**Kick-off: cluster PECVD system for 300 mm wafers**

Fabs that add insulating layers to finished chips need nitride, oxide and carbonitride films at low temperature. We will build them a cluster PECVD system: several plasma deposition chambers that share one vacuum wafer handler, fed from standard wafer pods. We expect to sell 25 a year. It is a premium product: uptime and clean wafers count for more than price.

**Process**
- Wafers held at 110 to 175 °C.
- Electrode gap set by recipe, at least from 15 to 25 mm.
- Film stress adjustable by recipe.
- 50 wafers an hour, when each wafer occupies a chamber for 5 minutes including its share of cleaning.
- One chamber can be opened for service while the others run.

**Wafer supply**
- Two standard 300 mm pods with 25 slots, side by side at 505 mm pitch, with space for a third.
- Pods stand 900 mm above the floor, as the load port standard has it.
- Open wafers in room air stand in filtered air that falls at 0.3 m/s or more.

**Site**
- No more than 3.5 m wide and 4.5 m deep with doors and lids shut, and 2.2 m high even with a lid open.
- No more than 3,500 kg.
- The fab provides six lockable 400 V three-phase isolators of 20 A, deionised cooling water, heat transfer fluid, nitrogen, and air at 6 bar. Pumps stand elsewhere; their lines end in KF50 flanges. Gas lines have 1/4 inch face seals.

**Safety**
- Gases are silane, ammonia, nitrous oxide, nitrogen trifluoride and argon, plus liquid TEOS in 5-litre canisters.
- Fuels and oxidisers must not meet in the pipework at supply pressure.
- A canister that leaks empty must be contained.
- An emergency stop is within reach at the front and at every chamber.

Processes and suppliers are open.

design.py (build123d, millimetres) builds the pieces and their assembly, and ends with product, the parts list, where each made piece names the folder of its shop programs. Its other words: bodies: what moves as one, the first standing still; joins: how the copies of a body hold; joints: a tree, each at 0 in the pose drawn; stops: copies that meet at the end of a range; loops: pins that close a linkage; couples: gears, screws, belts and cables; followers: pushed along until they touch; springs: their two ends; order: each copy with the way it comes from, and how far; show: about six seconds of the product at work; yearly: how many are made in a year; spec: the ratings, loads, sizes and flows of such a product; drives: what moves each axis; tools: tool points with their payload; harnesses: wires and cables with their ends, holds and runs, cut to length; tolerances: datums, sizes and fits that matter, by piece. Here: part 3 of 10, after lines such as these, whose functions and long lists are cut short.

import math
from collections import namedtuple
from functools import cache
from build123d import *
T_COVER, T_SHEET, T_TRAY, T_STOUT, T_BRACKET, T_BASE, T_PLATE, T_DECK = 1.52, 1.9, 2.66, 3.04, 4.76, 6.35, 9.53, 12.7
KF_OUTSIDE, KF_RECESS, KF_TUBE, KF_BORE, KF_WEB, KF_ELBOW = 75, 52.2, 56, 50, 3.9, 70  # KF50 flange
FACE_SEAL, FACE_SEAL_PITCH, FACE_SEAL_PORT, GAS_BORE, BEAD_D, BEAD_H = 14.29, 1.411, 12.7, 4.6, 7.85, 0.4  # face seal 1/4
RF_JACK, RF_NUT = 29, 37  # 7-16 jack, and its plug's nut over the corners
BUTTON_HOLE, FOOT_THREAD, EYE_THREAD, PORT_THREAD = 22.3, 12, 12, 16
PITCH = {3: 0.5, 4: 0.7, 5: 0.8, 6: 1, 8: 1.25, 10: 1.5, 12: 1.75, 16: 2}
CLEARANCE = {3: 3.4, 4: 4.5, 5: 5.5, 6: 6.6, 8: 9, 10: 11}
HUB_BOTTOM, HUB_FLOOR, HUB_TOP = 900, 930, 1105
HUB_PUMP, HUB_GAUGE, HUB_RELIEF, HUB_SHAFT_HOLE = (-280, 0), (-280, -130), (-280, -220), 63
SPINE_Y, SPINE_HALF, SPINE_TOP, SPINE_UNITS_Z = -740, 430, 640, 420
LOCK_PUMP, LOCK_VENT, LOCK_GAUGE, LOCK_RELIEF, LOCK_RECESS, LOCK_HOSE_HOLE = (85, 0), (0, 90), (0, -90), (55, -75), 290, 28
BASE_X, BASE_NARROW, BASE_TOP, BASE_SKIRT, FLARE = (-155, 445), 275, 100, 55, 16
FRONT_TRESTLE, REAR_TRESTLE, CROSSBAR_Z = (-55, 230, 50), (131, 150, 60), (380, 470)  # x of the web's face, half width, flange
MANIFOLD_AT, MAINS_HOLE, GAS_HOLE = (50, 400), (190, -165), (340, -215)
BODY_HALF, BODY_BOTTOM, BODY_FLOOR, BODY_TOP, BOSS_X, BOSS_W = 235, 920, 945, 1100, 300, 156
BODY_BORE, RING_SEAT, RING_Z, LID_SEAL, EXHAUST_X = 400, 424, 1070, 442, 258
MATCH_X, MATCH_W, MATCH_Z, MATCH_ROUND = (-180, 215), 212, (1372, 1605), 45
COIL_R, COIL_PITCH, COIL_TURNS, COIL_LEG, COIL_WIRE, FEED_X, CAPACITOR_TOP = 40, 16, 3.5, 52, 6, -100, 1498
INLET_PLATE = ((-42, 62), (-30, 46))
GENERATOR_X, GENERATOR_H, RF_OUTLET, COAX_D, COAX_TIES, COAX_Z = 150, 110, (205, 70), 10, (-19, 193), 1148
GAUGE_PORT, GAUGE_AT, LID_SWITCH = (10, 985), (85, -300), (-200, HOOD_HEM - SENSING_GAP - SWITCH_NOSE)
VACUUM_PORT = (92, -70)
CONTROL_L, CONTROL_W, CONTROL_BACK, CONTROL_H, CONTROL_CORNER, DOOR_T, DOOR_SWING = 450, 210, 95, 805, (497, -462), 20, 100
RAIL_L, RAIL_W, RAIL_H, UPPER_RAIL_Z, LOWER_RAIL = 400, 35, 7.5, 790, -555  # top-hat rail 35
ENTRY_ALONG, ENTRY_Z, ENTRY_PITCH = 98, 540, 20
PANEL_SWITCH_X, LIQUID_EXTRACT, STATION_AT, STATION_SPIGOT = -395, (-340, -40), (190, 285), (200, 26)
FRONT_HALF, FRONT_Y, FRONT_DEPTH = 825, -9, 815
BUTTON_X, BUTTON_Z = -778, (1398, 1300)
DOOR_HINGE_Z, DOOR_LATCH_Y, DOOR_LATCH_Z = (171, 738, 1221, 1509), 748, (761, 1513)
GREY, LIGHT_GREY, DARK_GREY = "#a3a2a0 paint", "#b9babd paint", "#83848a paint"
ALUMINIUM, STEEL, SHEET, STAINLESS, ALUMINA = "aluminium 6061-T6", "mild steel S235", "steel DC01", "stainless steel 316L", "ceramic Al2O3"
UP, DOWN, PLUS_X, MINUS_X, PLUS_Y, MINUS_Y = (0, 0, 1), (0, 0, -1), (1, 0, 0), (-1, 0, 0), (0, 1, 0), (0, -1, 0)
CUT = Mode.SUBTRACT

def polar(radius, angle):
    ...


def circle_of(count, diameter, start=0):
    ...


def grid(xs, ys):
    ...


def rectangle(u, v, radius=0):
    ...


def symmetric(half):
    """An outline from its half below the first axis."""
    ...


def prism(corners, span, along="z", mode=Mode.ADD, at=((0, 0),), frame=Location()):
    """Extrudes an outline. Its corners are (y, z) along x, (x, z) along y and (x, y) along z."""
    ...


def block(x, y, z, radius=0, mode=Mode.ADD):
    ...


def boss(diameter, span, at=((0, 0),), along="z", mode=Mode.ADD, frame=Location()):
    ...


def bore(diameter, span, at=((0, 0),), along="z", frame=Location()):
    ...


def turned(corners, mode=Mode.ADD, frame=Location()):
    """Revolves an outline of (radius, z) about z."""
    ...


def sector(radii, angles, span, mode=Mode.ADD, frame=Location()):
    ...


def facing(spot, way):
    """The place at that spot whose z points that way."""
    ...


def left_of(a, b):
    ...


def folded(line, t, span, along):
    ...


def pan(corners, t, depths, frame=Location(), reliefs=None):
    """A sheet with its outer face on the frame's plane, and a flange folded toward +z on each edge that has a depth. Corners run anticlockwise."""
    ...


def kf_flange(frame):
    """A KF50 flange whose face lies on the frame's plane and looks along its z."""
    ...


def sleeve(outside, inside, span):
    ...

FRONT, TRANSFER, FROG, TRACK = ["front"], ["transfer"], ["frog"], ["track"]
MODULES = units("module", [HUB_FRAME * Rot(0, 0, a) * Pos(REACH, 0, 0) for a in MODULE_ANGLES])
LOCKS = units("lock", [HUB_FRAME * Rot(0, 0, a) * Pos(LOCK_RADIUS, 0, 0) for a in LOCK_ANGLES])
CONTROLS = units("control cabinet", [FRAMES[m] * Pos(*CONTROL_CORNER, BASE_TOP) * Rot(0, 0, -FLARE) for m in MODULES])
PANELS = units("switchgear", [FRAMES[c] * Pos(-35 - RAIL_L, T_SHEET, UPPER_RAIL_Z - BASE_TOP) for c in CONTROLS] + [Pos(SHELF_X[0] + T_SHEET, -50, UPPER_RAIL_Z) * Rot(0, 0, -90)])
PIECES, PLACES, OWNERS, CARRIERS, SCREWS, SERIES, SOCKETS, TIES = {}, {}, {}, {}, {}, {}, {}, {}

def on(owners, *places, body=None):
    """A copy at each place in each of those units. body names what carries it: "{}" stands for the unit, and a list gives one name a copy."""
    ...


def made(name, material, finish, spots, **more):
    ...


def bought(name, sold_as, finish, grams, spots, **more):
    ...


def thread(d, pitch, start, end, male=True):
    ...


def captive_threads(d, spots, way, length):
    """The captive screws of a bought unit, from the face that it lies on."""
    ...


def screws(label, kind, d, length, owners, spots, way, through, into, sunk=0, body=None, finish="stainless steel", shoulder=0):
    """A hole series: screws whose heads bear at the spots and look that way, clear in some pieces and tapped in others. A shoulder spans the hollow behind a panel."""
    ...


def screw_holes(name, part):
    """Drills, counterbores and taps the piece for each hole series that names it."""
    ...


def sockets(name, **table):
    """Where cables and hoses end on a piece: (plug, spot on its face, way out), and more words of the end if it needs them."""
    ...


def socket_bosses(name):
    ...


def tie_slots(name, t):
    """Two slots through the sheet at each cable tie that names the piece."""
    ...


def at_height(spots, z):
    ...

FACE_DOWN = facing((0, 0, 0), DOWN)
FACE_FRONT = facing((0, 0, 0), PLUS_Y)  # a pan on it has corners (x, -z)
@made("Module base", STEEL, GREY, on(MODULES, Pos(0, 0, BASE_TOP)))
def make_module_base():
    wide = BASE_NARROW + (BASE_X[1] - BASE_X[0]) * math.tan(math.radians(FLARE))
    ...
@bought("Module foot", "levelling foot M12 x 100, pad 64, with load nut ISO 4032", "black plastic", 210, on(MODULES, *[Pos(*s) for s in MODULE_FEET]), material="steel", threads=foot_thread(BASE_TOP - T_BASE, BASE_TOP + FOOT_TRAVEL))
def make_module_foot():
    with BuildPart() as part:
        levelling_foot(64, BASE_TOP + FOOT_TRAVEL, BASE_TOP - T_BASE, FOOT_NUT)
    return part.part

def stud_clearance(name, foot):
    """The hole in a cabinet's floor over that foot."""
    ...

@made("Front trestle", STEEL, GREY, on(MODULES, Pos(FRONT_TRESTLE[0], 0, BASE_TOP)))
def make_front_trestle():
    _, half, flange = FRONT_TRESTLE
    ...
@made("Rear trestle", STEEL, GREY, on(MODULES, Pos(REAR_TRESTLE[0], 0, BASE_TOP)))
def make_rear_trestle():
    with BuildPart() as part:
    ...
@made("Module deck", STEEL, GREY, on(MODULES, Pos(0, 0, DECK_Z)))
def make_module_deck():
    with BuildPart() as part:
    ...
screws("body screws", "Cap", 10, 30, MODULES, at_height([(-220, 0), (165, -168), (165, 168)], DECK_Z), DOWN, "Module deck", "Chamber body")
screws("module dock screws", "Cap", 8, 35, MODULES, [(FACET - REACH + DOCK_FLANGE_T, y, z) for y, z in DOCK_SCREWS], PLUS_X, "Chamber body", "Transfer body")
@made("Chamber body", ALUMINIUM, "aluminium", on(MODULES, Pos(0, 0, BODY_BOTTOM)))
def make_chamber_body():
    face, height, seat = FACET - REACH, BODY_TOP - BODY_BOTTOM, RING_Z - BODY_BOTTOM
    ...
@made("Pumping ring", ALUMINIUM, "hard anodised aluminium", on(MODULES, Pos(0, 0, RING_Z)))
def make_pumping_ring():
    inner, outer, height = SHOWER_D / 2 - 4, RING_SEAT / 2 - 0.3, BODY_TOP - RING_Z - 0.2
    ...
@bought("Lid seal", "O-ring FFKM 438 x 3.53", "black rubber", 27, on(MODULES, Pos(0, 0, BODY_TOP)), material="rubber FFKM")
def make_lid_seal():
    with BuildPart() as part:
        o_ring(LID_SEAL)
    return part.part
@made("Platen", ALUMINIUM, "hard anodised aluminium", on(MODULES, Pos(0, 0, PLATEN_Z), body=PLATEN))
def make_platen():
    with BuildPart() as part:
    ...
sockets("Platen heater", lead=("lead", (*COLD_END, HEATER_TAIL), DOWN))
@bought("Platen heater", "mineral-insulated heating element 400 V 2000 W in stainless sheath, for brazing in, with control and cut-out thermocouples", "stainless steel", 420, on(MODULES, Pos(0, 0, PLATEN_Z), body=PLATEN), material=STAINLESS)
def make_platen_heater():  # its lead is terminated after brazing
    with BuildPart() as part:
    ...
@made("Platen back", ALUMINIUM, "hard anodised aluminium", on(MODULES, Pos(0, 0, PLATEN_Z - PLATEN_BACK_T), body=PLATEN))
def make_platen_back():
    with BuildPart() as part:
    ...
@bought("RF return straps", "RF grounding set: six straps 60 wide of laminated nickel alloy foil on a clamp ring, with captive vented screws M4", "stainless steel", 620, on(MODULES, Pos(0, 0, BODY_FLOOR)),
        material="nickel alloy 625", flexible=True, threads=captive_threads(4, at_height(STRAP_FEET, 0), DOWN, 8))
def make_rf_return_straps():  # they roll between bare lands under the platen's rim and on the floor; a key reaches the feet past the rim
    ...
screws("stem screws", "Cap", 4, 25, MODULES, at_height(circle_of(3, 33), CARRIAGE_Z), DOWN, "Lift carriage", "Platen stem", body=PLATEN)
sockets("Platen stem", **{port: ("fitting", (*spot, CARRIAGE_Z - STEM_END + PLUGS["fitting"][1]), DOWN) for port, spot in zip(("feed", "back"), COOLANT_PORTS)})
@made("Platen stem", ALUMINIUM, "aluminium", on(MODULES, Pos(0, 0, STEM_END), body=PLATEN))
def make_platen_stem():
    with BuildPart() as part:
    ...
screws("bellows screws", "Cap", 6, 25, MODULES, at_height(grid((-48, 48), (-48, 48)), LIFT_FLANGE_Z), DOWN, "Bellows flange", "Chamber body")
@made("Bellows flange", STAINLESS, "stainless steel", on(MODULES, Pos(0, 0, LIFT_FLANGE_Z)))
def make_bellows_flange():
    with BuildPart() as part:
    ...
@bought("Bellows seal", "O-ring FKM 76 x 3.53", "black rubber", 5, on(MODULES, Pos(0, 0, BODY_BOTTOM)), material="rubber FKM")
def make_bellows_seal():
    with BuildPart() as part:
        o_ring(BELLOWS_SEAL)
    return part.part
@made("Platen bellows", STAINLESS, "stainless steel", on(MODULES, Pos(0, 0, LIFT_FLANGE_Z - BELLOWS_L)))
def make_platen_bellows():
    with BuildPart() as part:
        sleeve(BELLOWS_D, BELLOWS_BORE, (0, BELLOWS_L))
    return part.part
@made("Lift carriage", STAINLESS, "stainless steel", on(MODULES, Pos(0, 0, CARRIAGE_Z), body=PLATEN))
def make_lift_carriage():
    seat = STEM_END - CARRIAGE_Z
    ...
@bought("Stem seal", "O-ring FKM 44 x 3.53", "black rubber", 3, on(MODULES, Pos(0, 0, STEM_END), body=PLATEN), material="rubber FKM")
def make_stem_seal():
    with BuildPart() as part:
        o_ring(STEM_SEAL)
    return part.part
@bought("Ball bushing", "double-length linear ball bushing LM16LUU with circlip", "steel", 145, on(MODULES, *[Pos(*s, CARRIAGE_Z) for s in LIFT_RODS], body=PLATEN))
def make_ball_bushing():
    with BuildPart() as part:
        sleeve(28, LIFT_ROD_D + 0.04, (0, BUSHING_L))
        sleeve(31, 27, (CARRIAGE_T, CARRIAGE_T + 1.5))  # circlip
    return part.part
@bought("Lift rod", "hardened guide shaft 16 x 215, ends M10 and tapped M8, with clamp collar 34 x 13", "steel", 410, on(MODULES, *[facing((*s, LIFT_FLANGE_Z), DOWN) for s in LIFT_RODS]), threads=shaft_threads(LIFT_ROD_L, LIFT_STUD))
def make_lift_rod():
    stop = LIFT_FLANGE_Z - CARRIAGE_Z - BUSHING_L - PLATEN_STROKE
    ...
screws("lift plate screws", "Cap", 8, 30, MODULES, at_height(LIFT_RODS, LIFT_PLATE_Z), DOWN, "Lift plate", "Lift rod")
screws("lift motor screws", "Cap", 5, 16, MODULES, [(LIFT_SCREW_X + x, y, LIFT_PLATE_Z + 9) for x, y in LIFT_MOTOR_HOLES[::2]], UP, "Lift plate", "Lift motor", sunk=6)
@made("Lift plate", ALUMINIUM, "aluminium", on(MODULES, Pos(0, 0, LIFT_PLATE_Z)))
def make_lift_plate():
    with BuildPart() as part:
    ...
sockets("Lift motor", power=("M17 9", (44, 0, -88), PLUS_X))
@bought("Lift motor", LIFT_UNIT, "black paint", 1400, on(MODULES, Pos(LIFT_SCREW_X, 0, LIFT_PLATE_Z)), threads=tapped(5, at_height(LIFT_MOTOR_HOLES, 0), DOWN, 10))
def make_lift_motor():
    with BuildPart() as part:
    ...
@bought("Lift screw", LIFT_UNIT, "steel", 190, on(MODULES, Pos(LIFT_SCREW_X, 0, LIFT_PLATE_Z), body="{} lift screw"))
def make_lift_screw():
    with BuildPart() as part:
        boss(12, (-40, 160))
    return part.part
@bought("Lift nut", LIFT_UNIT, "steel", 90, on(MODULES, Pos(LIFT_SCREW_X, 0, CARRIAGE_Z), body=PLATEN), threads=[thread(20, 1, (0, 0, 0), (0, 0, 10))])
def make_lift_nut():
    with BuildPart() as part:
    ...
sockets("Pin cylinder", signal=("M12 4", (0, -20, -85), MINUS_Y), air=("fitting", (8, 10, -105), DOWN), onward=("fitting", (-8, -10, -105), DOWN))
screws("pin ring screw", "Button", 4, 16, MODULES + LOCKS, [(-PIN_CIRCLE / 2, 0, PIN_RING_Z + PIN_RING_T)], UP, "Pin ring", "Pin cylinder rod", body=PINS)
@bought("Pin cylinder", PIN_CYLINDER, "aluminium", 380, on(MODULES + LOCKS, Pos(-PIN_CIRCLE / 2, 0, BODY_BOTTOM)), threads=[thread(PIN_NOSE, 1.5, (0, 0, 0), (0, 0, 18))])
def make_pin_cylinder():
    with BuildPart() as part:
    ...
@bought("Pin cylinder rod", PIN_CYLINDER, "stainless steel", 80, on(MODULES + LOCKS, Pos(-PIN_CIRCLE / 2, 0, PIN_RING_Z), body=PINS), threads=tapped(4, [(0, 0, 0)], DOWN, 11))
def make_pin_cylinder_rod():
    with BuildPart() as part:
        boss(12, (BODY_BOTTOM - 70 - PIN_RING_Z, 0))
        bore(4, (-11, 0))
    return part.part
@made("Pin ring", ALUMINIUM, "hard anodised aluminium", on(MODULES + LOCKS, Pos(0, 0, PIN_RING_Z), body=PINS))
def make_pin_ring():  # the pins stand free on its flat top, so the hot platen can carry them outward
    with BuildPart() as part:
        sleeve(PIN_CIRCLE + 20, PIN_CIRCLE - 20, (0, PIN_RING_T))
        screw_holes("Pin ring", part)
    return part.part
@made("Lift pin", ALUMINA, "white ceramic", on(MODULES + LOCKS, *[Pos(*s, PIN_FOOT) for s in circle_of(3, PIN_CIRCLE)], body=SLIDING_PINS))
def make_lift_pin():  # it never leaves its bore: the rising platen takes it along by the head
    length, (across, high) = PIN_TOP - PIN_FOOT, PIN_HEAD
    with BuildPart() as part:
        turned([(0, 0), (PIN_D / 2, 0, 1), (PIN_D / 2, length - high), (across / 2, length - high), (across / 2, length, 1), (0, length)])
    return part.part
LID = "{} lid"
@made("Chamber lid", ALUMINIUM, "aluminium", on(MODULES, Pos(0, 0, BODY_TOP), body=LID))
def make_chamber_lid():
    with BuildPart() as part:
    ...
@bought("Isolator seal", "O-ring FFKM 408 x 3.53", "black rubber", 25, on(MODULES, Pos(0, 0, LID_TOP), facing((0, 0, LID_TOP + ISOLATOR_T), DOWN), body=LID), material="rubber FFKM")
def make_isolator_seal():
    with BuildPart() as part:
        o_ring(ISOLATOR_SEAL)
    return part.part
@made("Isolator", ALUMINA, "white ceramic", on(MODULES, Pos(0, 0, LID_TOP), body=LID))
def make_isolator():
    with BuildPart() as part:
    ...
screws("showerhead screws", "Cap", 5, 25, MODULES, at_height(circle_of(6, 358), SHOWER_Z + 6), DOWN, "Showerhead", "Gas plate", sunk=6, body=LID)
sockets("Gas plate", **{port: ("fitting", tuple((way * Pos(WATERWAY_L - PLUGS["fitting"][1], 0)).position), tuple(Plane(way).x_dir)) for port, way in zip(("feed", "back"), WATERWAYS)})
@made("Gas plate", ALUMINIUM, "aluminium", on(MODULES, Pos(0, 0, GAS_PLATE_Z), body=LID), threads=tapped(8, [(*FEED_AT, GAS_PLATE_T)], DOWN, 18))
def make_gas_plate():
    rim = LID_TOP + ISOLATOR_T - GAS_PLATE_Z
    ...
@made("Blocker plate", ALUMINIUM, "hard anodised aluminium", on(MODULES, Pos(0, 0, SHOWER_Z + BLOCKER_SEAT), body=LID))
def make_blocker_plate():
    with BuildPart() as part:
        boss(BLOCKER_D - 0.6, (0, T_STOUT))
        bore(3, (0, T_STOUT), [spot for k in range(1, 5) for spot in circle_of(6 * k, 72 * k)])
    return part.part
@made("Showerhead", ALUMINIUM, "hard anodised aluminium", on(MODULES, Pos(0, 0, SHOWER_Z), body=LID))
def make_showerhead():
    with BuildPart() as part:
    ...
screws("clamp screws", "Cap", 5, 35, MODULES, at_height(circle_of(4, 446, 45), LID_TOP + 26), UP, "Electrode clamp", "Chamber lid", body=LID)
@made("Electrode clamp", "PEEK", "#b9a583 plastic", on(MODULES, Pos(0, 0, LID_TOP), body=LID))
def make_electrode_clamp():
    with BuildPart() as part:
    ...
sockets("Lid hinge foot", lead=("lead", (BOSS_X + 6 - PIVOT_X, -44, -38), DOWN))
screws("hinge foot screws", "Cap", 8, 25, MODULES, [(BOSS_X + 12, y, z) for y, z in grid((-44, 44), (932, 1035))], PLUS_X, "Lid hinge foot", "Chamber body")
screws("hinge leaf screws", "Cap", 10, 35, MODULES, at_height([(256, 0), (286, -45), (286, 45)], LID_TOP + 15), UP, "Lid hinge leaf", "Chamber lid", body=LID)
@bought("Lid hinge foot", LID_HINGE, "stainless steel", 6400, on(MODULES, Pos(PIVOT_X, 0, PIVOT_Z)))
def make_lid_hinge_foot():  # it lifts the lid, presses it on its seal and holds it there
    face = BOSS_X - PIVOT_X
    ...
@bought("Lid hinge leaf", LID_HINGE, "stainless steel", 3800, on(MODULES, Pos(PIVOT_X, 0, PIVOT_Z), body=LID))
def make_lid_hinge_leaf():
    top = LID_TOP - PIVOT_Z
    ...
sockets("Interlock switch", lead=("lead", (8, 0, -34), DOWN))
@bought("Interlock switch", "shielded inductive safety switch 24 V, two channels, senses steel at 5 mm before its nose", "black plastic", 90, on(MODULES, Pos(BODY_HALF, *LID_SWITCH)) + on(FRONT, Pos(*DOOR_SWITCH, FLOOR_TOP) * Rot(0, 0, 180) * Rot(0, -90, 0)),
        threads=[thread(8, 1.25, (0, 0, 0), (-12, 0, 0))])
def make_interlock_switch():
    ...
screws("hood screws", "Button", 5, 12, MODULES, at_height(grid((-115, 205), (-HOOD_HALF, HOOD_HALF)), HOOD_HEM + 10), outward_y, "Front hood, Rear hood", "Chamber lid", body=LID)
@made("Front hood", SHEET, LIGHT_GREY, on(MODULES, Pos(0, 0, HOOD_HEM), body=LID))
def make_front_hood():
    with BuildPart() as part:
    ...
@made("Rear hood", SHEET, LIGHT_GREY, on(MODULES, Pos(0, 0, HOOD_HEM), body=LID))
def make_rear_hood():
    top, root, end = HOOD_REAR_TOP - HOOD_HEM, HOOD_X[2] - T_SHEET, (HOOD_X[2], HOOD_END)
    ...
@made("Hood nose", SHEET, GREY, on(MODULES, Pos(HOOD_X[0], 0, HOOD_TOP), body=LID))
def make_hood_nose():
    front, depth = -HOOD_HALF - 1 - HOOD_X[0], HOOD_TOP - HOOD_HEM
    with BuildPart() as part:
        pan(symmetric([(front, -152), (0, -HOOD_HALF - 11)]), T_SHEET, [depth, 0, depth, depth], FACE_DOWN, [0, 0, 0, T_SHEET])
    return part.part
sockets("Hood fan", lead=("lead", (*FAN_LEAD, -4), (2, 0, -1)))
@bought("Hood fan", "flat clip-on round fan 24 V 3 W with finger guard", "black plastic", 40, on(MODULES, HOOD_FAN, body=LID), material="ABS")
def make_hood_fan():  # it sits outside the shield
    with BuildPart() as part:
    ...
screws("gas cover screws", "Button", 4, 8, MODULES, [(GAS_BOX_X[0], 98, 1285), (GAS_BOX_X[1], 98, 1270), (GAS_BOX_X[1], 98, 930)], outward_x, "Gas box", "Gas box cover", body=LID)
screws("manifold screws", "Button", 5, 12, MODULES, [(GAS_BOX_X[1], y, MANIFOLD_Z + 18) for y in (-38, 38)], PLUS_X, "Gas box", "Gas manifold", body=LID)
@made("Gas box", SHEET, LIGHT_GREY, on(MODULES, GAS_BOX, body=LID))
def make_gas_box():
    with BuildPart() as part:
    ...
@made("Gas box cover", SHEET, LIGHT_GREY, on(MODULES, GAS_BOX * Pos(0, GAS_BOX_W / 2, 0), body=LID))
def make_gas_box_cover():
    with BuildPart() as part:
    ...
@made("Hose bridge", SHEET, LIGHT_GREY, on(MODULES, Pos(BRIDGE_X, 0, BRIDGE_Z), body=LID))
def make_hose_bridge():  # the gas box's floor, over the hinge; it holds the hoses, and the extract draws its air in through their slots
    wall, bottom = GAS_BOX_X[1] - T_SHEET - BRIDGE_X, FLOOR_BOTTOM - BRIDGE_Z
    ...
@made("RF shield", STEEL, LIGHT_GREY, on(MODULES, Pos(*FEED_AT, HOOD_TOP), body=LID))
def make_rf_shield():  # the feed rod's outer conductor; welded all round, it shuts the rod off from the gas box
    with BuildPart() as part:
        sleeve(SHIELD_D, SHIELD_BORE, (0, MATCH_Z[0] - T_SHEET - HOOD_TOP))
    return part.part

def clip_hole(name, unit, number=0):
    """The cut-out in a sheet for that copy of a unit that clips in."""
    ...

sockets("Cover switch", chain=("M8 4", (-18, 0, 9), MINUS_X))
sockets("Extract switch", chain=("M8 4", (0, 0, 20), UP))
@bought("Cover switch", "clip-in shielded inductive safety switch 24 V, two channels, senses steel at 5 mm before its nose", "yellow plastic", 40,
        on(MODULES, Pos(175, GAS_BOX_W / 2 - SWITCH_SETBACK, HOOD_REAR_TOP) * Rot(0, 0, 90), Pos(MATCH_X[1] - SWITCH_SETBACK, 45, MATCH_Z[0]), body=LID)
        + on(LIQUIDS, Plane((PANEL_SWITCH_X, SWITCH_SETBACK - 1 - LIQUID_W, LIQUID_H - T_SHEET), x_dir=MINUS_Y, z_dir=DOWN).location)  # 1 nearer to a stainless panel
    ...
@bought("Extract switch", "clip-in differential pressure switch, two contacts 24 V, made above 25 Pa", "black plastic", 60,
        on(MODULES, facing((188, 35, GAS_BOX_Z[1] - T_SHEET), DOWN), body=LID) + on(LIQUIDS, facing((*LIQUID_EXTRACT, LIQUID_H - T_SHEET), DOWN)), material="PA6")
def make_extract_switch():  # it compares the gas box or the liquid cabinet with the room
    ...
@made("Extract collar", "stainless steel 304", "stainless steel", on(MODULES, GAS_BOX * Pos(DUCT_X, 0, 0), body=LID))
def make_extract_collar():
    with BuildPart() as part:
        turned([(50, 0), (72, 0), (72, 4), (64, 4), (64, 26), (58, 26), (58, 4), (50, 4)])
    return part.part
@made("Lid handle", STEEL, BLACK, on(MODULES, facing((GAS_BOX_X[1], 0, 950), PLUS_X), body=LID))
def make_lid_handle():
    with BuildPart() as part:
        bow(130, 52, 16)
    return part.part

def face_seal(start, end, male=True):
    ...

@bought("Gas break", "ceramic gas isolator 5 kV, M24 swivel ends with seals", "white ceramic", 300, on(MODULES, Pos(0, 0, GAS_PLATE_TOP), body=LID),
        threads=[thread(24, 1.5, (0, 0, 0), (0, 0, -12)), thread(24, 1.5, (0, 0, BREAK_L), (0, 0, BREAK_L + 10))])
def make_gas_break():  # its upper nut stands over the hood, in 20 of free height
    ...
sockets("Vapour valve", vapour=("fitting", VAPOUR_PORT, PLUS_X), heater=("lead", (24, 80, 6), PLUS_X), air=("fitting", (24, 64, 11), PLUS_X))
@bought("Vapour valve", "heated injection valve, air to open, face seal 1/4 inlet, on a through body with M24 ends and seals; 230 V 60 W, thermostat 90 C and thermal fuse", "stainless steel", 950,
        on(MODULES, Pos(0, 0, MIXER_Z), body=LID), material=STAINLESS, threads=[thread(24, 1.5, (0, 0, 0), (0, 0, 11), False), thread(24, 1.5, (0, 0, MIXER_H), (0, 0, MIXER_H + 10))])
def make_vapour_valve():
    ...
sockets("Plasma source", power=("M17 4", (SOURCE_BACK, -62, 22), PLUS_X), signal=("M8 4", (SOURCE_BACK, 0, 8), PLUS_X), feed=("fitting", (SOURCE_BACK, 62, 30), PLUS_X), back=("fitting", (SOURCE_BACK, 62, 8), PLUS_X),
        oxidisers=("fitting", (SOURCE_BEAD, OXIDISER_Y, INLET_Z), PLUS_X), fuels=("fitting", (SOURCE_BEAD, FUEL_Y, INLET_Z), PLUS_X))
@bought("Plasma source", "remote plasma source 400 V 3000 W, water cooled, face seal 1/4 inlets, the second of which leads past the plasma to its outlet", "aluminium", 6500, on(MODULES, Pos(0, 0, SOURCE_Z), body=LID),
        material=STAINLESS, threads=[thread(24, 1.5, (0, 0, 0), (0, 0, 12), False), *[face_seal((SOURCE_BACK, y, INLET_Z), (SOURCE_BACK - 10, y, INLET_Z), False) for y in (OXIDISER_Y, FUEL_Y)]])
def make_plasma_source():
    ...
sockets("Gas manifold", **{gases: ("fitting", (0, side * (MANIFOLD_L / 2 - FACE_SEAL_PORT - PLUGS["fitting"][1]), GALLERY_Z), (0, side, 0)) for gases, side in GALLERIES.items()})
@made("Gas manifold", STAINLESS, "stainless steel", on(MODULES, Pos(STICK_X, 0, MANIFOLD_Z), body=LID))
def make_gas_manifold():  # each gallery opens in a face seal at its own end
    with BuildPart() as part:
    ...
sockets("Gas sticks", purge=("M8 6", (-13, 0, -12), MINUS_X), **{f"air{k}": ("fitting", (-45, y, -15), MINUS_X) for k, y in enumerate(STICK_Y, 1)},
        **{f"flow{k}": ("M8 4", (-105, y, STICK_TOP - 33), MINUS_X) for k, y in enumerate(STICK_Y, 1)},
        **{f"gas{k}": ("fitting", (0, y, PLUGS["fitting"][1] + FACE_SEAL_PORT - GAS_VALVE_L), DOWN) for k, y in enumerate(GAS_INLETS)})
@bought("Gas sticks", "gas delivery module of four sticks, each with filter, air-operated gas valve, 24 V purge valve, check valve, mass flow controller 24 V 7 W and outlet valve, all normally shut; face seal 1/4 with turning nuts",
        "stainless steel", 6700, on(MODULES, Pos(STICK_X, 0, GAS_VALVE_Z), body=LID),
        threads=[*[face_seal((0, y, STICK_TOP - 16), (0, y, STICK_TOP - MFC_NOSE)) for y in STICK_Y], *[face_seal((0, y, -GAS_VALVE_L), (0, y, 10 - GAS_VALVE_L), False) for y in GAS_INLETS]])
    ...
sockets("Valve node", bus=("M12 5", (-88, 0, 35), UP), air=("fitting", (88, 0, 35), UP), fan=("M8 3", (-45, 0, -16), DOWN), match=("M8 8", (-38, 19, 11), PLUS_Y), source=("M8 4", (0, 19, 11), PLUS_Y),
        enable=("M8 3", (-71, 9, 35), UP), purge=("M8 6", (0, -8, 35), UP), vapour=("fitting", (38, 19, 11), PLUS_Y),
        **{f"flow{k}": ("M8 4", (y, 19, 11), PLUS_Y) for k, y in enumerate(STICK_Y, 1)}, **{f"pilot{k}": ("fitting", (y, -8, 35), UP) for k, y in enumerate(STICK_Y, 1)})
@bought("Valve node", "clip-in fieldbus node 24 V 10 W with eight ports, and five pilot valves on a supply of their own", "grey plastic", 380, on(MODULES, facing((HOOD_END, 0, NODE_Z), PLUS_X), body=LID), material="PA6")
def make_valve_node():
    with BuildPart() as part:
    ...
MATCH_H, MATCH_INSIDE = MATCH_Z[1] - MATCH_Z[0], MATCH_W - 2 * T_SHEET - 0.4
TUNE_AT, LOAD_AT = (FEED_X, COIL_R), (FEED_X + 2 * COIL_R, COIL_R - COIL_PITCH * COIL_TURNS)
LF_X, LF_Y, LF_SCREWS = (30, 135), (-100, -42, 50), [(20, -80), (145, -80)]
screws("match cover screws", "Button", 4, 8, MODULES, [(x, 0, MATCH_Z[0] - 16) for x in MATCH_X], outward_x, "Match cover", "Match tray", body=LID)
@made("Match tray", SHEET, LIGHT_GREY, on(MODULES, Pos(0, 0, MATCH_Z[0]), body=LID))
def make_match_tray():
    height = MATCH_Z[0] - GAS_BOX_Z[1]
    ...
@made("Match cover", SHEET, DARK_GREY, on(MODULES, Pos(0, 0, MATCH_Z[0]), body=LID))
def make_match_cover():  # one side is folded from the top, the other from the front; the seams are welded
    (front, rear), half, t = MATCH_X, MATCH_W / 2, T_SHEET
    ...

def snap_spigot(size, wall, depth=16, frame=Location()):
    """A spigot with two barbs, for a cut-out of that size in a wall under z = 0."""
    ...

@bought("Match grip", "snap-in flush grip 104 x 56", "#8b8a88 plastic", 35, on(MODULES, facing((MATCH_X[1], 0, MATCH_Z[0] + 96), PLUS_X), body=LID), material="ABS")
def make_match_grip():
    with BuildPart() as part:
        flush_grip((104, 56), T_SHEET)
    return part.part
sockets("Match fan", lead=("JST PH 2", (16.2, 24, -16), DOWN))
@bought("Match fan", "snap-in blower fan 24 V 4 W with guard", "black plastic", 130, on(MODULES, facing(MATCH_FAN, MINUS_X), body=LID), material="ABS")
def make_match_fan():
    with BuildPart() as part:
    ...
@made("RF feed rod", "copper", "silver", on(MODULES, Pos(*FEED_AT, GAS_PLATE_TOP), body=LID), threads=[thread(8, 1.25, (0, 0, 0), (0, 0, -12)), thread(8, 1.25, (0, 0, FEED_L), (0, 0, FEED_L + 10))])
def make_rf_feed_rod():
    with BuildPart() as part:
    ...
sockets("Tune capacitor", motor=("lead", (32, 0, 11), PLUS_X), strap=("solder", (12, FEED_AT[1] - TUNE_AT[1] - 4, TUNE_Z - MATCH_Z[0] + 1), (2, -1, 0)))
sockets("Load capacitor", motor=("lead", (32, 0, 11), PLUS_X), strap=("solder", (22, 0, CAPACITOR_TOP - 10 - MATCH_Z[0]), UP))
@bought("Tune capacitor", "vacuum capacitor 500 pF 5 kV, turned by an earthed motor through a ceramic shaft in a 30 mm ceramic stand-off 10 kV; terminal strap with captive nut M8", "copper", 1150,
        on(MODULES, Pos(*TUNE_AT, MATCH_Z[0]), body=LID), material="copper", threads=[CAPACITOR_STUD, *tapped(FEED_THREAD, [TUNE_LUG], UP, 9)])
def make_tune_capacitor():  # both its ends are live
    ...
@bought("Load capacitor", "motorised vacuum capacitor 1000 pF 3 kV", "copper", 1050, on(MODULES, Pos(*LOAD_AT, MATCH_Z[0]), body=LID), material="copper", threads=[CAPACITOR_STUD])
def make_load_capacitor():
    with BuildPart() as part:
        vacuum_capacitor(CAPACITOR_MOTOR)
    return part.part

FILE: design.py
@made("Match coil", "copper", "silver", on(MODULES, Pos(FEED_X + COIL_R, COIL_R, CAPACITOR_TOP - 8 + COIL_LEG) * Rot(0, 0, -90), body=LID))
def make_match_coil():
    length = COIL_PITCH * COIL_TURNS
    turns = Plane((0, 0, 0), x_dir=MINUS_Y, z_dir=PLUS_X).location * Helix(COIL_PITCH, length, COIL_R, lefthand=True)
    with BuildPart() as part:
        sweep(Plane(turns @ 0, z_dir=turns % 0).location * Face(Wire.make_circle(COIL_WIRE / 2 - 0.05)), turns, is_frenet=True)
        boss(COIL_WIRE, (-COIL_LEG, 0.3), [(0, -COIL_R), (length, COIL_R)])
    return part.part


RF_PLUG_ANGLE, RF_PLUG_L, RF_PLUG_Z = 130, 44, 28
sockets("LF match", coax=("solder", (*polar(RF_PLUG_L, RF_PLUG_ANGLE), MATCH_H + RF_PLUG_Z), (*polar(1, RF_PLUG_ANGLE), 0)),
        high=("solder", (LF_X[0], LOAD_AT[1], 150), MINUS_X), low=("solder", (LF_X[0], -75, 70), MINUS_X))


@bought("LF match", "380 kHz matching unit 1000 W: diplexer, transformer tapped 1:2 to 1:4.5, series coil to 400 uH and 13.56 MHz trap; 7-16 jack with its screwed right-angle cable plug; captive screws M4", "aluminium", 3200,
        on(MODULES, Pos(0, 0, MATCH_Z[0]), body=LID), threads=captive_threads(4, at_height(LF_SCREWS, 0), DOWN, 6))
def make_lf_match():  # it passes 13.56 MHz on to the load capacitor, and brings 380 kHz to the feed rod at 200 to 1000 ohms
    (low, high), (near, waist, far), roof = LF_X, LF_Y, MATCH_H - T_SHEET
    jack = Pos(0, 0, MATCH_H) * Rot(0, 0, RF_PLUG_ANGLE)
    with BuildPart() as part:
        prism([(near, 0), (waist, 0), (waist, 100), (far, 100), (far, roof - 4), (near, roof - 4)], LF_X, "x")
        block((low - 18, high + 18), (near, near + 36), (0, 3), 4)
        boss(4, (-6, 0), LF_SCREWS)
        boss(7, (3, 7), LF_SCREWS)
        block(*[(start - 4, end + 4) for start, end in INLET_PLATE], (roof - 4, roof), 10)  # the cover's bare land lies on this rim
        block(*INLET_PLATE, (roof, MATCH_H + 1), 8)
        turned([(0, 0), (26, 0), (26, 4), (RF_JACK / 2, 4), (RF_JACK / 2, 18), (11, 18), (11, RF_PLUG_Z + 11, -2), (0, RF_PLUG_Z + 11)], frame=jack)
        prism(circle_of(6, RF_NUT), (6, 18), frame=jack)
        boss(16, (0, RF_PLUG_L), [(0, RF_PLUG_Z)], "x", frame=jack)
    return part.part


screws("generator screws", "Cap", 6, 10, MODULES, at_height([(361, -80), (361, 80)], BASE_TOP + 3), UP, "HF generator", "Module base")
RF_SOCKET = (RF_OUTLET[0] - GENERATOR_X, RF_OUTLET[1])
sockets("HF generator", **{name: (plug, (x - GENERATOR_X, y, GENERATOR_H), UP) for name, plug, x, y in (
    ("power", "M17 4", 190, -70), ("signal", "M12 5", 190, -35), ("feed", "fitting", 151, 20), ("back", "fitting", 151, 40))},
        coax=("solder", (*RF_SOCKET, GENERATOR_H + RF_PLUG_L), UP))


@bought("HF generator", "dual RF generator, 1500 W at 13.56 MHz and 1000 W at 380 kHz, 400 V, water cooled, with combining filter, 7-16 jack and its screwed cable plug", "#aaa7a2 paint", 17000, on(MODULES, Pos(GENERATOR_X, 0, BASE_TOP)))
def make_hf_generator():
    with BuildPart() as part:
        block((-290, 200), 200, (0, GENERATOR_H), 3)
        block((-200, 222), 200, (0, 3))
        boss(RF_JACK, (GENERATOR_H, GENERATOR_H + 8), [RF_SOCKET])
        prism(circle_of(6, RF_NUT), (GENERATOR_H + 8, GENERATOR_H + 24), at=[RF_SOCKET])
        boss(16, (GENERATOR_H, GENERATOR_H + RF_PLUG_L), [RF_SOCKET])
        block((194, 200), 170, (14, 62), mode=CUT)
        socket_bosses("HF generator")
        screw_holes("HF generator", part)
    return part.part


SPINE_MANIFOLD = facing((180, SPINE_Y, SPINE_UNITS_Z), MINUS_Y)
sockets("Service manifold", switch=("M12 4", (-75, 0, 22), MINUS_X), nitrogen=("fitting", (66, 20, 14), PLUS_Y),
        lower_feed=("fitting", (-30, -20, 20), MINUS_Y), lower_back=("fitting", (-10, -20, 20), MINUS_Y), upper_air=("fitting", (24, 20, 14), PLUS_Y), upper_feed=("fitting", (38, 20, 14), PLUS_Y), upper_back=("fitting", (52, 20, 14), PLUS_Y),
        rear_feed=("fitting", (-66, 0, 0), DOWN), rear_back=("fitting", (-46, 0, 0), DOWN), rear_air=("fitting", (-26, 0, 0), DOWN))


@bought("Service manifold", "manifold for two coolant circuits, air and nitrogen, with 24 V flow and pressure switches, M12 stud", "stainless steel", 1100, on(MODULES, facing((REAR_TRESTLE[0], *MANIFOLD_AT), PLUS_X)) + on(TRANSFER, SPINE_MANIFOLD),
        threads=[thread(FOOT_THREAD, PITCH[FOOT_THREAD], (0, 0, 0), (0, 0, -10))])
def make_service_manifold():
    inlets, second_circuit = grid((-58, 16, 40, 64), [20]), grid((-60, -34), [0])
    with BuildPart() as part:
        block(150, 40, (0, 40), 3)
        boss(FOOT_THREAD, (-10, 0))
        socket_bosses("Service manifold")
        boss(12.7, (-42, -20), inlets, "y")  # tube ends 12.7 for the fab's nitrogen, air, water and return
        bore(10.2, (-42, 0), inlets, "y")
        boss(12.7, (40, 62), second_circuit)  # the rear ports have a circuit of their own: in a module, the platen's heat transfer fluid
        bore(10.2, (30, 62), second_circuit)
    return part.part


# ================================================================ pump ports, valves and gauges
STUB_L, THROTTLE_L = 45, 100
PUMP_PORTS = [(MODULES, (EXHAUST_X, 0, BODY_BOTTOM)), (LOCKS, (*LOCK_PUMP, BODY_BOTTOM)), (TRANSFER, (*HUB_PUMP, HUB_BOTTOM))]


def under_ports(ports, drop, turn=0, body=None):
    return [copy for owners, spot in ports for copy in on(owners, Pos(*spot) * Pos(0, 0, -drop) * Rot(0, 0, turn), body=body)]


@made("Pump stub", ALUMINIUM, "aluminium", under_ports(PUMP_PORTS, STUB_L))
def make_pump_stub():  # KF50 flange
    with BuildPart() as part:
        kf_flange(FACE_DOWN)
        sleeve(KF_TUBE, KF_BORE, (20, STUB_L))
    return part.part


@bought("Centring ring", "KF50 centring ring with FKM O-ring", "stainless steel", 25, under_ports(PUMP_PORTS, STUB_L + KF_WEB / 2))
def make_centring_ring():
    with BuildPart() as part:
        sleeve(52, KF_BORE, KF_WEB + 4)
        turned(rectangle((25.5, 32.5), KF_WEB, -1))
    return part.part


@bought("Flange clamp", "KF50 V-band clamp with T-bolt", "stainless steel", 38, under_ports(PUMP_PORTS, STUB_L + KF_WEB / 2), material="stainless spring steel 301", flexible=True)
def make_flange_clamp():
    slope, rim, band = math.tan(math.radians(15)), KF_WEB / 2 + 3, 0.8
    lip, root = -rim - 6 * slope, -rim + 1.5 * slope
    with BuildPart() as part:
        turned(symmetric([(39 + band, root - band), (31.5, lip - band), (31.5, lip), (39, root)]))  # KF clamp
        block((39.3, 52), 6 + 2 * band, 9)
        block((28, 56), 6, 20, mode=CUT)
        boss(4, (-8, 22), [(47, 0)], "y")
    return part.part


THROTTLE = "sealing throttle valve KF50 with stepper actuator 24 V 20 W, a side port under its vane, and a capacitor pack that shuts it when power fails"
THROTTLE_DROP = STUB_L + KF_WEB + THROTTLE_L / 2
sockets("Throttle body", signal=("M12 5", (-10, -135, -14), MINUS_Y), onward=("M8 4", (26, -135, 12), MINUS_Y), divert=("fitting", (0, 35, -20), PLUS_Y))


@bought("Throttle body", THROTTLE, "stainless steel", 2400, under_ports(PUMP_PORTS[:1], THROTTLE_DROP))
def make_throttle_body():
    with BuildPart() as part:
        block(64, 70, THROTTLE_L - 40, 6)
        block((-28, 42), (-135, -35), 58, 4)
        block((-22, 36), (-130, -75), (-47, -29), 4)  # capacitor pack
        socket_bosses("Throttle body")
        bore(KF_BORE, THROTTLE_L)
        kf_flange(Pos(0, 0, THROTTLE_L / 2))
        kf_flange(facing((0, 0, -THROTTLE_L / 2), DOWN))
        bore(8.06, (-60, 31), along="y")
        bore(GAS_BORE, (0, 43), [(0, -20)], "y")
    return part.part


@bought("Throttle vane", THROTTLE, "stainless steel", 80, under_ports(PUMP_PORTS[:1], THROTTLE_DROP, body="{} vane"))
def make_throttle_vane():
    with BuildPart() as part:
        turned([(0, -1.5), (KF_BORE / 2 - 0.05, -1.5, 1.4), (KF_BORE / 2 - 0.05, 1.5, 1.4), (0, 1.5)])
        boss(8, (-60, 31), along="y")
    return part.part


ROUGHING_DROP = STUB_L + KF_WEB + KF_ELBOW
sockets("Roughing valve", signal=("M8 3", (-22, 0, -135), DOWN), air=("fitting", (12, 18, -135), DOWN), onward=("fitting", (12, -18, -135), DOWN))


@bought("Roughing valve", "angle valve KF50, air to open, with 24 V pilot", "aluminium", 1700, under_ports(PUMP_PORTS[1:2], ROUGHING_DROP, 90) + under_ports(PUMP_PORTS[2:], ROUGHING_DROP, 180))
def make_roughing_valve():  # the transfer chamber's looks outward, to the side that has no module
    with BuildPart() as part:
        block(78, 78, (-45, 40), 10)
        boss(74, (-135, -45))
        socket_bosses("Roughing valve")
        boss(KF_TUBE, (40, 50))
        boss(KF_TUBE, (39, 50), along="x")
        bore(KF_BORE, (-30, 50))
        bore(KF_BORE - 2, (0, 50), along="x")
        kf_flange(Pos(0, 0, KF_ELBOW))
        kf_flange(facing((KF_ELBOW, 0, 0), PLUS_X))
    return part.part


GAUGE_OFFSET = (GAUGE_AT[0] - GAUGE_PORT[0], GAUGE_AT[1] + BODY_HALF)
sockets("Gauge valve", lead=("lead", (0, -34, -17), DOWN))
sockets("Manometer", lead=("lead", (-18, 34, 40), (0, 1, -1)))


@bought("Gauge valve", "gauge isolation valve with heating jacket 24 V 20 W, on a gland with a turning M16 male nut", "#c9a800 plastic", 650, on(MODULES, Pos(GAUGE_PORT[0], -BODY_HALF, GAUGE_PORT[1])), material=STAINLESS,
        threads=[thread(16, 1.5, (0, 0, 0), (0, 12, 0)), face_seal((*GAUGE_OFFSET, 62), (*GAUGE_OFFSET, 52), False)])
def make_gauge_valve():
    x, y = GAUGE_OFFSET
    with BuildPart() as part:
        boss(16, (0, 12), along="y")
        prism(circle_of(6, 27.7), (-12, 0), "y")  # the nut turns, the valve doesn't
        boss(12, (-26, -12), along="y")
        boss(34, (y - 14, -26), along="y")
        boss(26, (-40, x), [(y, 0)], "x")
        turned([(0, -32), (38, -32, 16), (38, 20), (42, 20), (42, 62, -5), (0, 62)], frame=Pos(x, y))
        bore(FACE_SEAL, (52, 62), [GAUGE_OFFSET])
    return part.part


@bought("Manometer", "heated capacitance manometer 13 mbar, 24 V 12 W", "stainless steel", 700, on(MODULES, Pos(*GAUGE_AT, GAUGE_PORT[1] + 62)), threads=[face_seal((0, 0, 0), (0, 0, -10))])
def make_manometer():
    with BuildPart() as part:
        boss(FACE_SEAL, (-10, 1))
        prism(circle_of(6, 24), (1, 12))
        block(68, 68, (12, 100), 14)
        block(36, 14, (100, 106), 3)
    return part.part


PORT_NOSE = [thread(16, 1.5, (0, 0, 0), (0, 0, 12))]
sockets("Vacuum switch", chain=("M8 4", (0, 8, -60), DOWN), signal=("M8 3", (0, -8, -60), DOWN))


@bought("Vacuum switch", "diaphragm gauge 1 to 1300 mbar, 24 V two-wire, with two contacts made under 50 mbar, M16 nose with seal", "stainless steel", 190, on(MODULES, Pos(*VACUUM_PORT, BODY_BOTTOM)), threads=PORT_NOSE)
def make_vacuum_switch():
    with BuildPart() as part:
        boss(16, (0, 12))
        prism(circle_of(6, 27), (-25, 0))
        boss(34, (-60, -25))
        socket_bosses("Vacuum switch")
    return part.part


# ================================================================ control cabinet: origin at its outer corner
CONTROL_PLAN = [(-DOOR_T, CONTROL_W), (-CONTROL_L, CONTROL_BACK), (-CONTROL_L, 0), (-DOOR_T, 0)]
CABINET_DOOR, CABINET_PIVOT, CABINET_STOP = "{} door", (-DOOR_T, -5), (CONTROL_W / 2 - 10, CONTROL_H - 42)


DOOR_LIP, DOOR_LIP_X, DOOR_LIP_Z = 20, -16, (580, 620)
PULL_Y, PULL_Z = CONTROL_W, (315, 485)
WALL_WAY = -left_of(*CONTROL_PLAN[:2])
CABLE_ENTRY = Plane((*CONTROL_PLAN[1], ENTRY_Z - BASE_TOP), x_dir=UP, z_dir=WALL_WAY).location * Pos(0, ENTRY_ALONG)
LID_STATION = CABLE_ENTRY * Pos(*STATION_AT)
ENTRY_CABLES = {"mains": 12.6, "loop out": 6.5, "high power": 8, "source power": 8, "flow switch": 5, "generators": 6, "heater": 7.5, "lift": 9,
                "vaporiser": 7.5, "bus out": 6, "bus in": 6, "lid": 6, "chamber": 8, "guards": 6.5, "loop in": 6.5, "gate": 5}  # from the lowest upward, with their diameters

@made("Control cabinet", SHEET, GREY, on(CONTROLS))
def make_control_cabinet():
    with BuildPart() as part:
        pan(rectangle((-CONTROL_L, -DOOR_T), (-CONTROL_H, 0)), T_SHEET, [CONTROL_W, 0, CONTROL_W, CONTROL_BACK], FACE_FRONT)
        prism([*CONTROL_PLAN[:2], (-CONTROL_L, CONTROL_W)], (0, CONTROL_H), mode=CUT)
        bore(CLEARANCE[6], (0, T_SHEET), [tuple((PLACES["Control cabinet"][0].inverse() * PLACES["Earth stud"][0]).position)[:2]])
        stud_clearance("Control cabinet", 0)
        clip_hole("Control cabinet", "Cover switch", -len(CONTROLS))
    return part.part


@made("Control cabinet wall", SHEET, GREY, on(CONTROLS))
def make_control_cabinet_wall():
    back = Vector(CONTROL_PLAN[1]) + Vector(WALL_WAY.Y, -WALL_WAY.X) * 2.2
    with BuildPart() as part:
        folded([(-DOOR_T, CONTROL_W - 16), CONTROL_PLAN[0], (back.X, back.Y)], T_SHEET, (T_SHEET, CONTROL_H - T_SHEET), "z")
        entry_opening(ENTRY_CABLES, CABLE_ENTRY)
        prism(rectangle(*STATION_SPIGOT, 3), (-T_SHEET, 0), mode=CUT, frame=LID_STATION)
        tie_slots("Control cabinet wall", T_SHEET)
    return part.part


def entry_hole(cables, name):
    return ENTRY_PITCH * (list(cables).index(name) - (len(cables) - 1) / 2), 0


def entry_size(cables):
    return ENTRY_PITCH * len(cables) + 10, 26


def entry_opening(cables, frame, wall=T_SHEET):
    prism(rectangle(*entry_size(cables), 3), (-wall, 0), mode=CUT, frame=frame)


def entry_plate(cables, wall=T_SHEET):
    """A frame that snaps into a wall, with a grommet that grips each cable."""
    (length, width), depth = entry_size(cables), max(8, wall + 5.5)
    block(length + 10, width + 10, (0, 4), 5)
    snap_spigot((length, width), wall, depth)
    block(length - 6, width - 6, (-depth - 1, -8), 2, CUT)
    for name, d in cables.items():
        bore(d, (-8, 4), [entry_hole(cables, name)])


@bought("Cable entry", "snap-in cable entry plate with 16 gripping grommets", "light grey plastic", 110, on(CONTROLS, CABLE_ENTRY), material="PA6")
def make_cable_entry():
    with BuildPart() as part:
        entry_plate(ENTRY_CABLES)
    return part.part


sockets("Lid station", supply=("M8 4", (75, -22, 18), MINUS_Y), motor=("M8 4", (105, -22, 18), MINUS_Y))


@bought("Lid station", "snap-in two-hand hold-to-run station 24 V 3 A: two shrouded buttons 270 apart, and a key switch raise - off - lower whose key comes out at off", "#e8cc10 plastic", 420,
        on(CONTROLS, LID_STATION), material="PA6")
def make_lid_station():  # the lid's motor and brake have no other supply; whoever works in the chamber takes the key along
    buttons = grid((-135, 135), [0])
    with BuildPart() as part:
        block(320, 44, (0, 34), 5)
        snap_spigot(STATION_SPIGOT, T_SHEET, 8)
        boss(36, (34, 46), buttons)
        bore(30, (36, 46), buttons)
        boss(22, (34, 42), [*buttons, (0, 0)])
        block(8, 2, (36, 42), mode=CUT)
        socket_bosses("Lid station")
    return part.part


@made("Control door", SHEET, GREY, on(CONTROLS, body=CABINET_DOOR))
def make_control_door():
    middle, skin = CABINET_STOP[0], (-T_SHEET, 0)
    with BuildPart() as part:
        pan(rectangle((0, CONTROL_W), (-CONTROL_H, 0)), T_SHEET, [DOOR_T] * 4, facing((0, 0, 0), MINUS_X))
        block((-DOOR_T, DOOR_LIP_X + 3), (0, T_SHEET), (DOOR_LIP_Z[0] - 2, DOOR_LIP_Z[1] + 2), mode=CUT)
        folded([(DOOR_LIP_X - DOOR_LIP, DOOR_LIP), (DOOR_LIP_X, 0), (DOOR_LIP_X + 3, 0)], T_SHEET, DOOR_LIP_Z, "z")  # lip for the stop button's cable
        block((-DOOR_T, 0), (PULL_Y - 2 * T_SHEET, CONTROL_W), (PULL_Z[0] - 2, PULL_Z[1] + 2), mode=CUT)
        folded([(30, PULL_Y - 14), (30, PULL_Y), (-T_SHEET, PULL_Y), (-T_SHEET, PULL_Y - 2 * T_SHEET)], T_SHEET, PULL_Z, "z")  # pull
        tie_slots("Control door", T_SHEET)
        bore(BUTTON_HOLE, skin, [CABINET_STOP], "x")
        bore(11, skin, [(middle + y, 125 + z) for y, z in circle_of(6, 30) + circle_of(12, 58)], "x")  # air inlet
        for start in (10, 190):  # knock-out
            sector((19, 21), (start, start + 160), skin, CUT, facing((0, middle, 625), PLUS_X))
    return part.part


CABINET_HINGE, CABINET_HINGE_L = "weld-on continuous torque hinge 760 with 100 degree stop", 760
HINGE_LUG = Pos(0, 0, -CABINET_HINGE_L / 4)


def fixed_knuckle(radius, length, reach):
    """Pin, end knuckles and leaf of a hinge whose leaves lie on the plane y = reach; it opens clockwise."""
    boss(radius, length)
    for span in ((-length / 2, -length / 4), (length / 4, length / 2)):
        boss(2 * radius, span)
        prism([(-1, 0), (-1, reach), (-15, reach), (-15, reach - 1.5), (-radius, reach - 1.5)], span)


def moving_knuckle(radius, length, reach, lug=0):
    span = (lug + 0.1 - length / 4, length / 4 - 0.1)
    boss(2 * radius, span)
    prism([(1, 0), (radius, reach - 1.5), (15, reach - 1.5), (15, reach), (1, reach)], span)
    bore(radius + 0.1, length)


@bought("Cabinet hinge pin leaf", CABINET_HINGE, GREY, 160, on(CONTROLS, Pos(*CABINET_PIVOT, CONTROL_H / 2)), material=STEEL)
def make_cabinet_hinge_pin_leaf():
    with BuildPart() as part:
        fixed_knuckle(4, CABINET_HINGE_L, -CABINET_PIVOT[1])
        sector((1, 3.7), (220 - DOOR_SWING, 260 - DOOR_SWING), (-1, 4), frame=HINGE_LUG)
    return part.part


@bought("Cabinet hinge door leaf", CABINET_HINGE, GREY, 130, on(CONTROLS, Pos(*CABINET_PIVOT, CONTROL_H / 2), body=CABINET_DOOR), material=STEEL)
def make_cabinet_hinge_door_leaf():
    with BuildPart() as part:
        sector((1, 3.7), (260, 300), (0, 5), frame=HINGE_LUG)
        moving_knuckle(4, CABINET_HINGE_L, -CABINET_PIVOT[1], lug=4)
    return part.part


BUTTON_THREAD = [thread(22, 1, (0, 0, 0), (0, 0, -14))]
FRONT_BUTTONS = [facing((BUTTON_X, FRONT_Y, z), MINUS_Y) for z in BUTTON_Z]
LATCH_PLACES = [facing((FRONT_HALF, DOOR_LATCH_Y, z), PLUS_X) for z in DOOR_LATCH_Z]
STOP_BUTTONS = on(CONTROLS, facing((0, *CABINET_STOP), PLUS_X), body=CABINET_DOOR) + on(FRONT, FRONT_BUTTONS[0])
sockets("Stop button", contacts=("ferrule", (0, 0, -45), DOWN, {"pitch": 4}))
sockets("Reset button", **SOCKETS["Stop button"])


def button_shroud():
    turned([(11, 0), (30, 0), (38, 30), (35, 30), (28, 3), (11, 3)])


def mushroom():
    turned([(0, -45), (10, -45), (10, -14), (11, -14), (11, 3), (15, 3), (15, 20), (21, 20), (21, 32, 6), (0, 34)])


@bought("Stop shroud", "guard ring 76 for a 22 mm stop button", "#e8cc10 plastic", 25, STOP_BUTTONS)
def make_stop_shroud():
    with BuildPart() as part:
        button_shroud()
    return part.part


@bought("Stop button", "emergency stop button 22 mm, two break contacts 24 V", "#c81414 plastic", 60, STOP_BUTTONS, threads=BUTTON_THREAD)
def make_stop_button():
    with BuildPart() as part:
        mushroom()
    return part.part


@bought("Ring nut", "ring nut M22 x 1", "black plastic", 4, [(unit, place * Pos(0, 0, -T_SHEET), body) for unit, place, body in STOP_BUTTONS + on(FRONT, FRONT_BUTTONS[1]) + on(FRONT, *LATCH_PLACES, body="service door")],
        threads=[thread(22, 1, (0, 0, 0), (0, 0, -5), False)])
def make_ring_nut():
    with BuildPart() as part:
        sleeve(29, 22, (-5, 0))
    return part.part


# ================================================================ switchgear on rails: x along the rail, y off the wall
# All of it is finger-safe (IP20), and takes its ferrules by pushing in from above and below: no driver has to stand in the narrow cabinet.
def terminals(x, y, z, pitch):
    return "ferrule", (x, y, z), UP if z > 0 else DOWN, {"pitch": pitch}


TERMINAL_PITCH = 6.2
sockets("Terminal row", **{name: terminals(x, 24, z, TERMINAL_PITCH) for name, x, z in (
    ("mains", 20, 30), ("first", 52, 30), ("second", 80, 30), ("third", 108, 30), ("control", 150, 30), ("line", 14, -30), ("earth", 33, -30), ("bond", 52, -30), ("switched", 80, -30), ("supply", 142, -30))})
sockets("Breaker", line=terminals(27, 40, -42.5, 18), load=terminals(27, 40, 42.5, 18), tap=terminals(9, 24, 42.5, 18))
sockets("Contactor", line=terminals(22.5, 40, 42.5, 14), load=terminals(22.5, 56, -42.5, 14), coil=terminals(22.5, 14, 42.5, 8))
sockets("Power supply", mains=terminals(30, 24, -62.5, 7.5), controller=terminals(14, 30, 62.5, 5), board=terminals(46, 30, 62.5, 5), relay=terminals(14, 70, 62.5, 5), monitor=terminals(46, 70, 62.5, 5))
sockets("Controller", **{name: (plug, (14 + 23 * k, 32, -55), DOWN) for k, (name, plug) in enumerate(
    {"signals": "M17 17", "first_bus": "M12 5", "bus_in": "M12 4", "bus_out": "M12 4", "vaporiser": "M17 7", "servo": "M17 9", "heater": "M17 7", "second_bus": "M12 5"}.items())},
        mains=terminals(204, 14, -55, 5), supply=terminals(216, 30, -55, 5), interlock=terminals(205, 45, 55, 3.5), relays=terminals(206, 50, -55, 3.5), outputs=terminals(180, 45, 55, 5))
sockets("Stop relay", loop=terminals(17.5, 55, 50, 3.5), supply=terminals(26, 20, -50, 5), reset=terminals(10, 55, -50, 5))


@bought("Mounting rail", "top-hat rail 35 x 7.5 x 400, bare steel", "steel", 130, on(PANELS, Pos(0, 0, 0), Pos(0, 0, LOWER_RAIL)), material=SHEET)
def make_mounting_rail():
    with BuildPart() as part:
        prism(symmetric([(0, -13.5), (RAIL_H - 1, -13.5), (RAIL_H - 1, -RAIL_W / 2), (RAIL_H, -RAIL_W / 2), (RAIL_H, -12.5), (1, -12.5)]), (0, RAIL_L), "x")
    return part.part


def rail_unit(width, height, depth):
    """A case with terminal shoulders, and a foot that snaps over the rail's lips."""
    prism(symmetric([(4, -height / 2), (0.7 * depth, -height / 2), (0.7 * depth, -height / 2 + 16), (depth, -height / 2 + 16)]), (0, width), "x")
    rail_foot(width)

def rail_foot(width):
    lip = RAIL_W / 2
    prism(symmetric([(4, -lip - 0.5), (RAIL_H - 1, -lip + 0.5), (RAIL_H - 1, -lip), (RAIL_H, -lip)]), (0, width), "x", CUT)
    prism(rectangle((4, 16), (-lip - 3.5, -lip - 1.5)), (0, width), "x", CUT)


@bought("Terminal row", "row of 25 push-in rail terminals 4 mm2, with earth terminals and fuses of 10 A", "grey plastic", 420, on(PANELS, Pos(40, 0, LOWER_RAIL)))
def make_terminal_row():
    with BuildPart() as part:
        rail_unit(25 * TERMINAL_PITCH, 60, 48)
    return part.part


@bought("Breaker", "lockable isolating circuit breaker, 3 poles 400 V 20 A, push-in terminals", "white plastic", 380, on(PANELS, Pos(216, 0, LOWER_RAIL)))
def make_breaker():
    with BuildPart() as part:
        rail_unit(54, 85, 72)
        block((4, 50), (72, 82), (0, 10))
    return part.part


@bought("Contactor", "safety contactor 400 V 32 A, coil 24 V, push-in terminals", "grey plastic", 520, on(PANELS, Pos(280, 0, LOWER_RAIL)))
def make_contactor():
    with BuildPart() as part:
        rail_unit(45, 85, 97)
    return part.part


@bought("Power supply", "rail power supply 24 V 240 W, push-in terminals", "aluminium", 900, on(PANELS, Pos(338, 0, LOWER_RAIL)))
def make_power_supply():
    with BuildPart() as part:
        rail_unit(60, 125, 120)
    return part.part
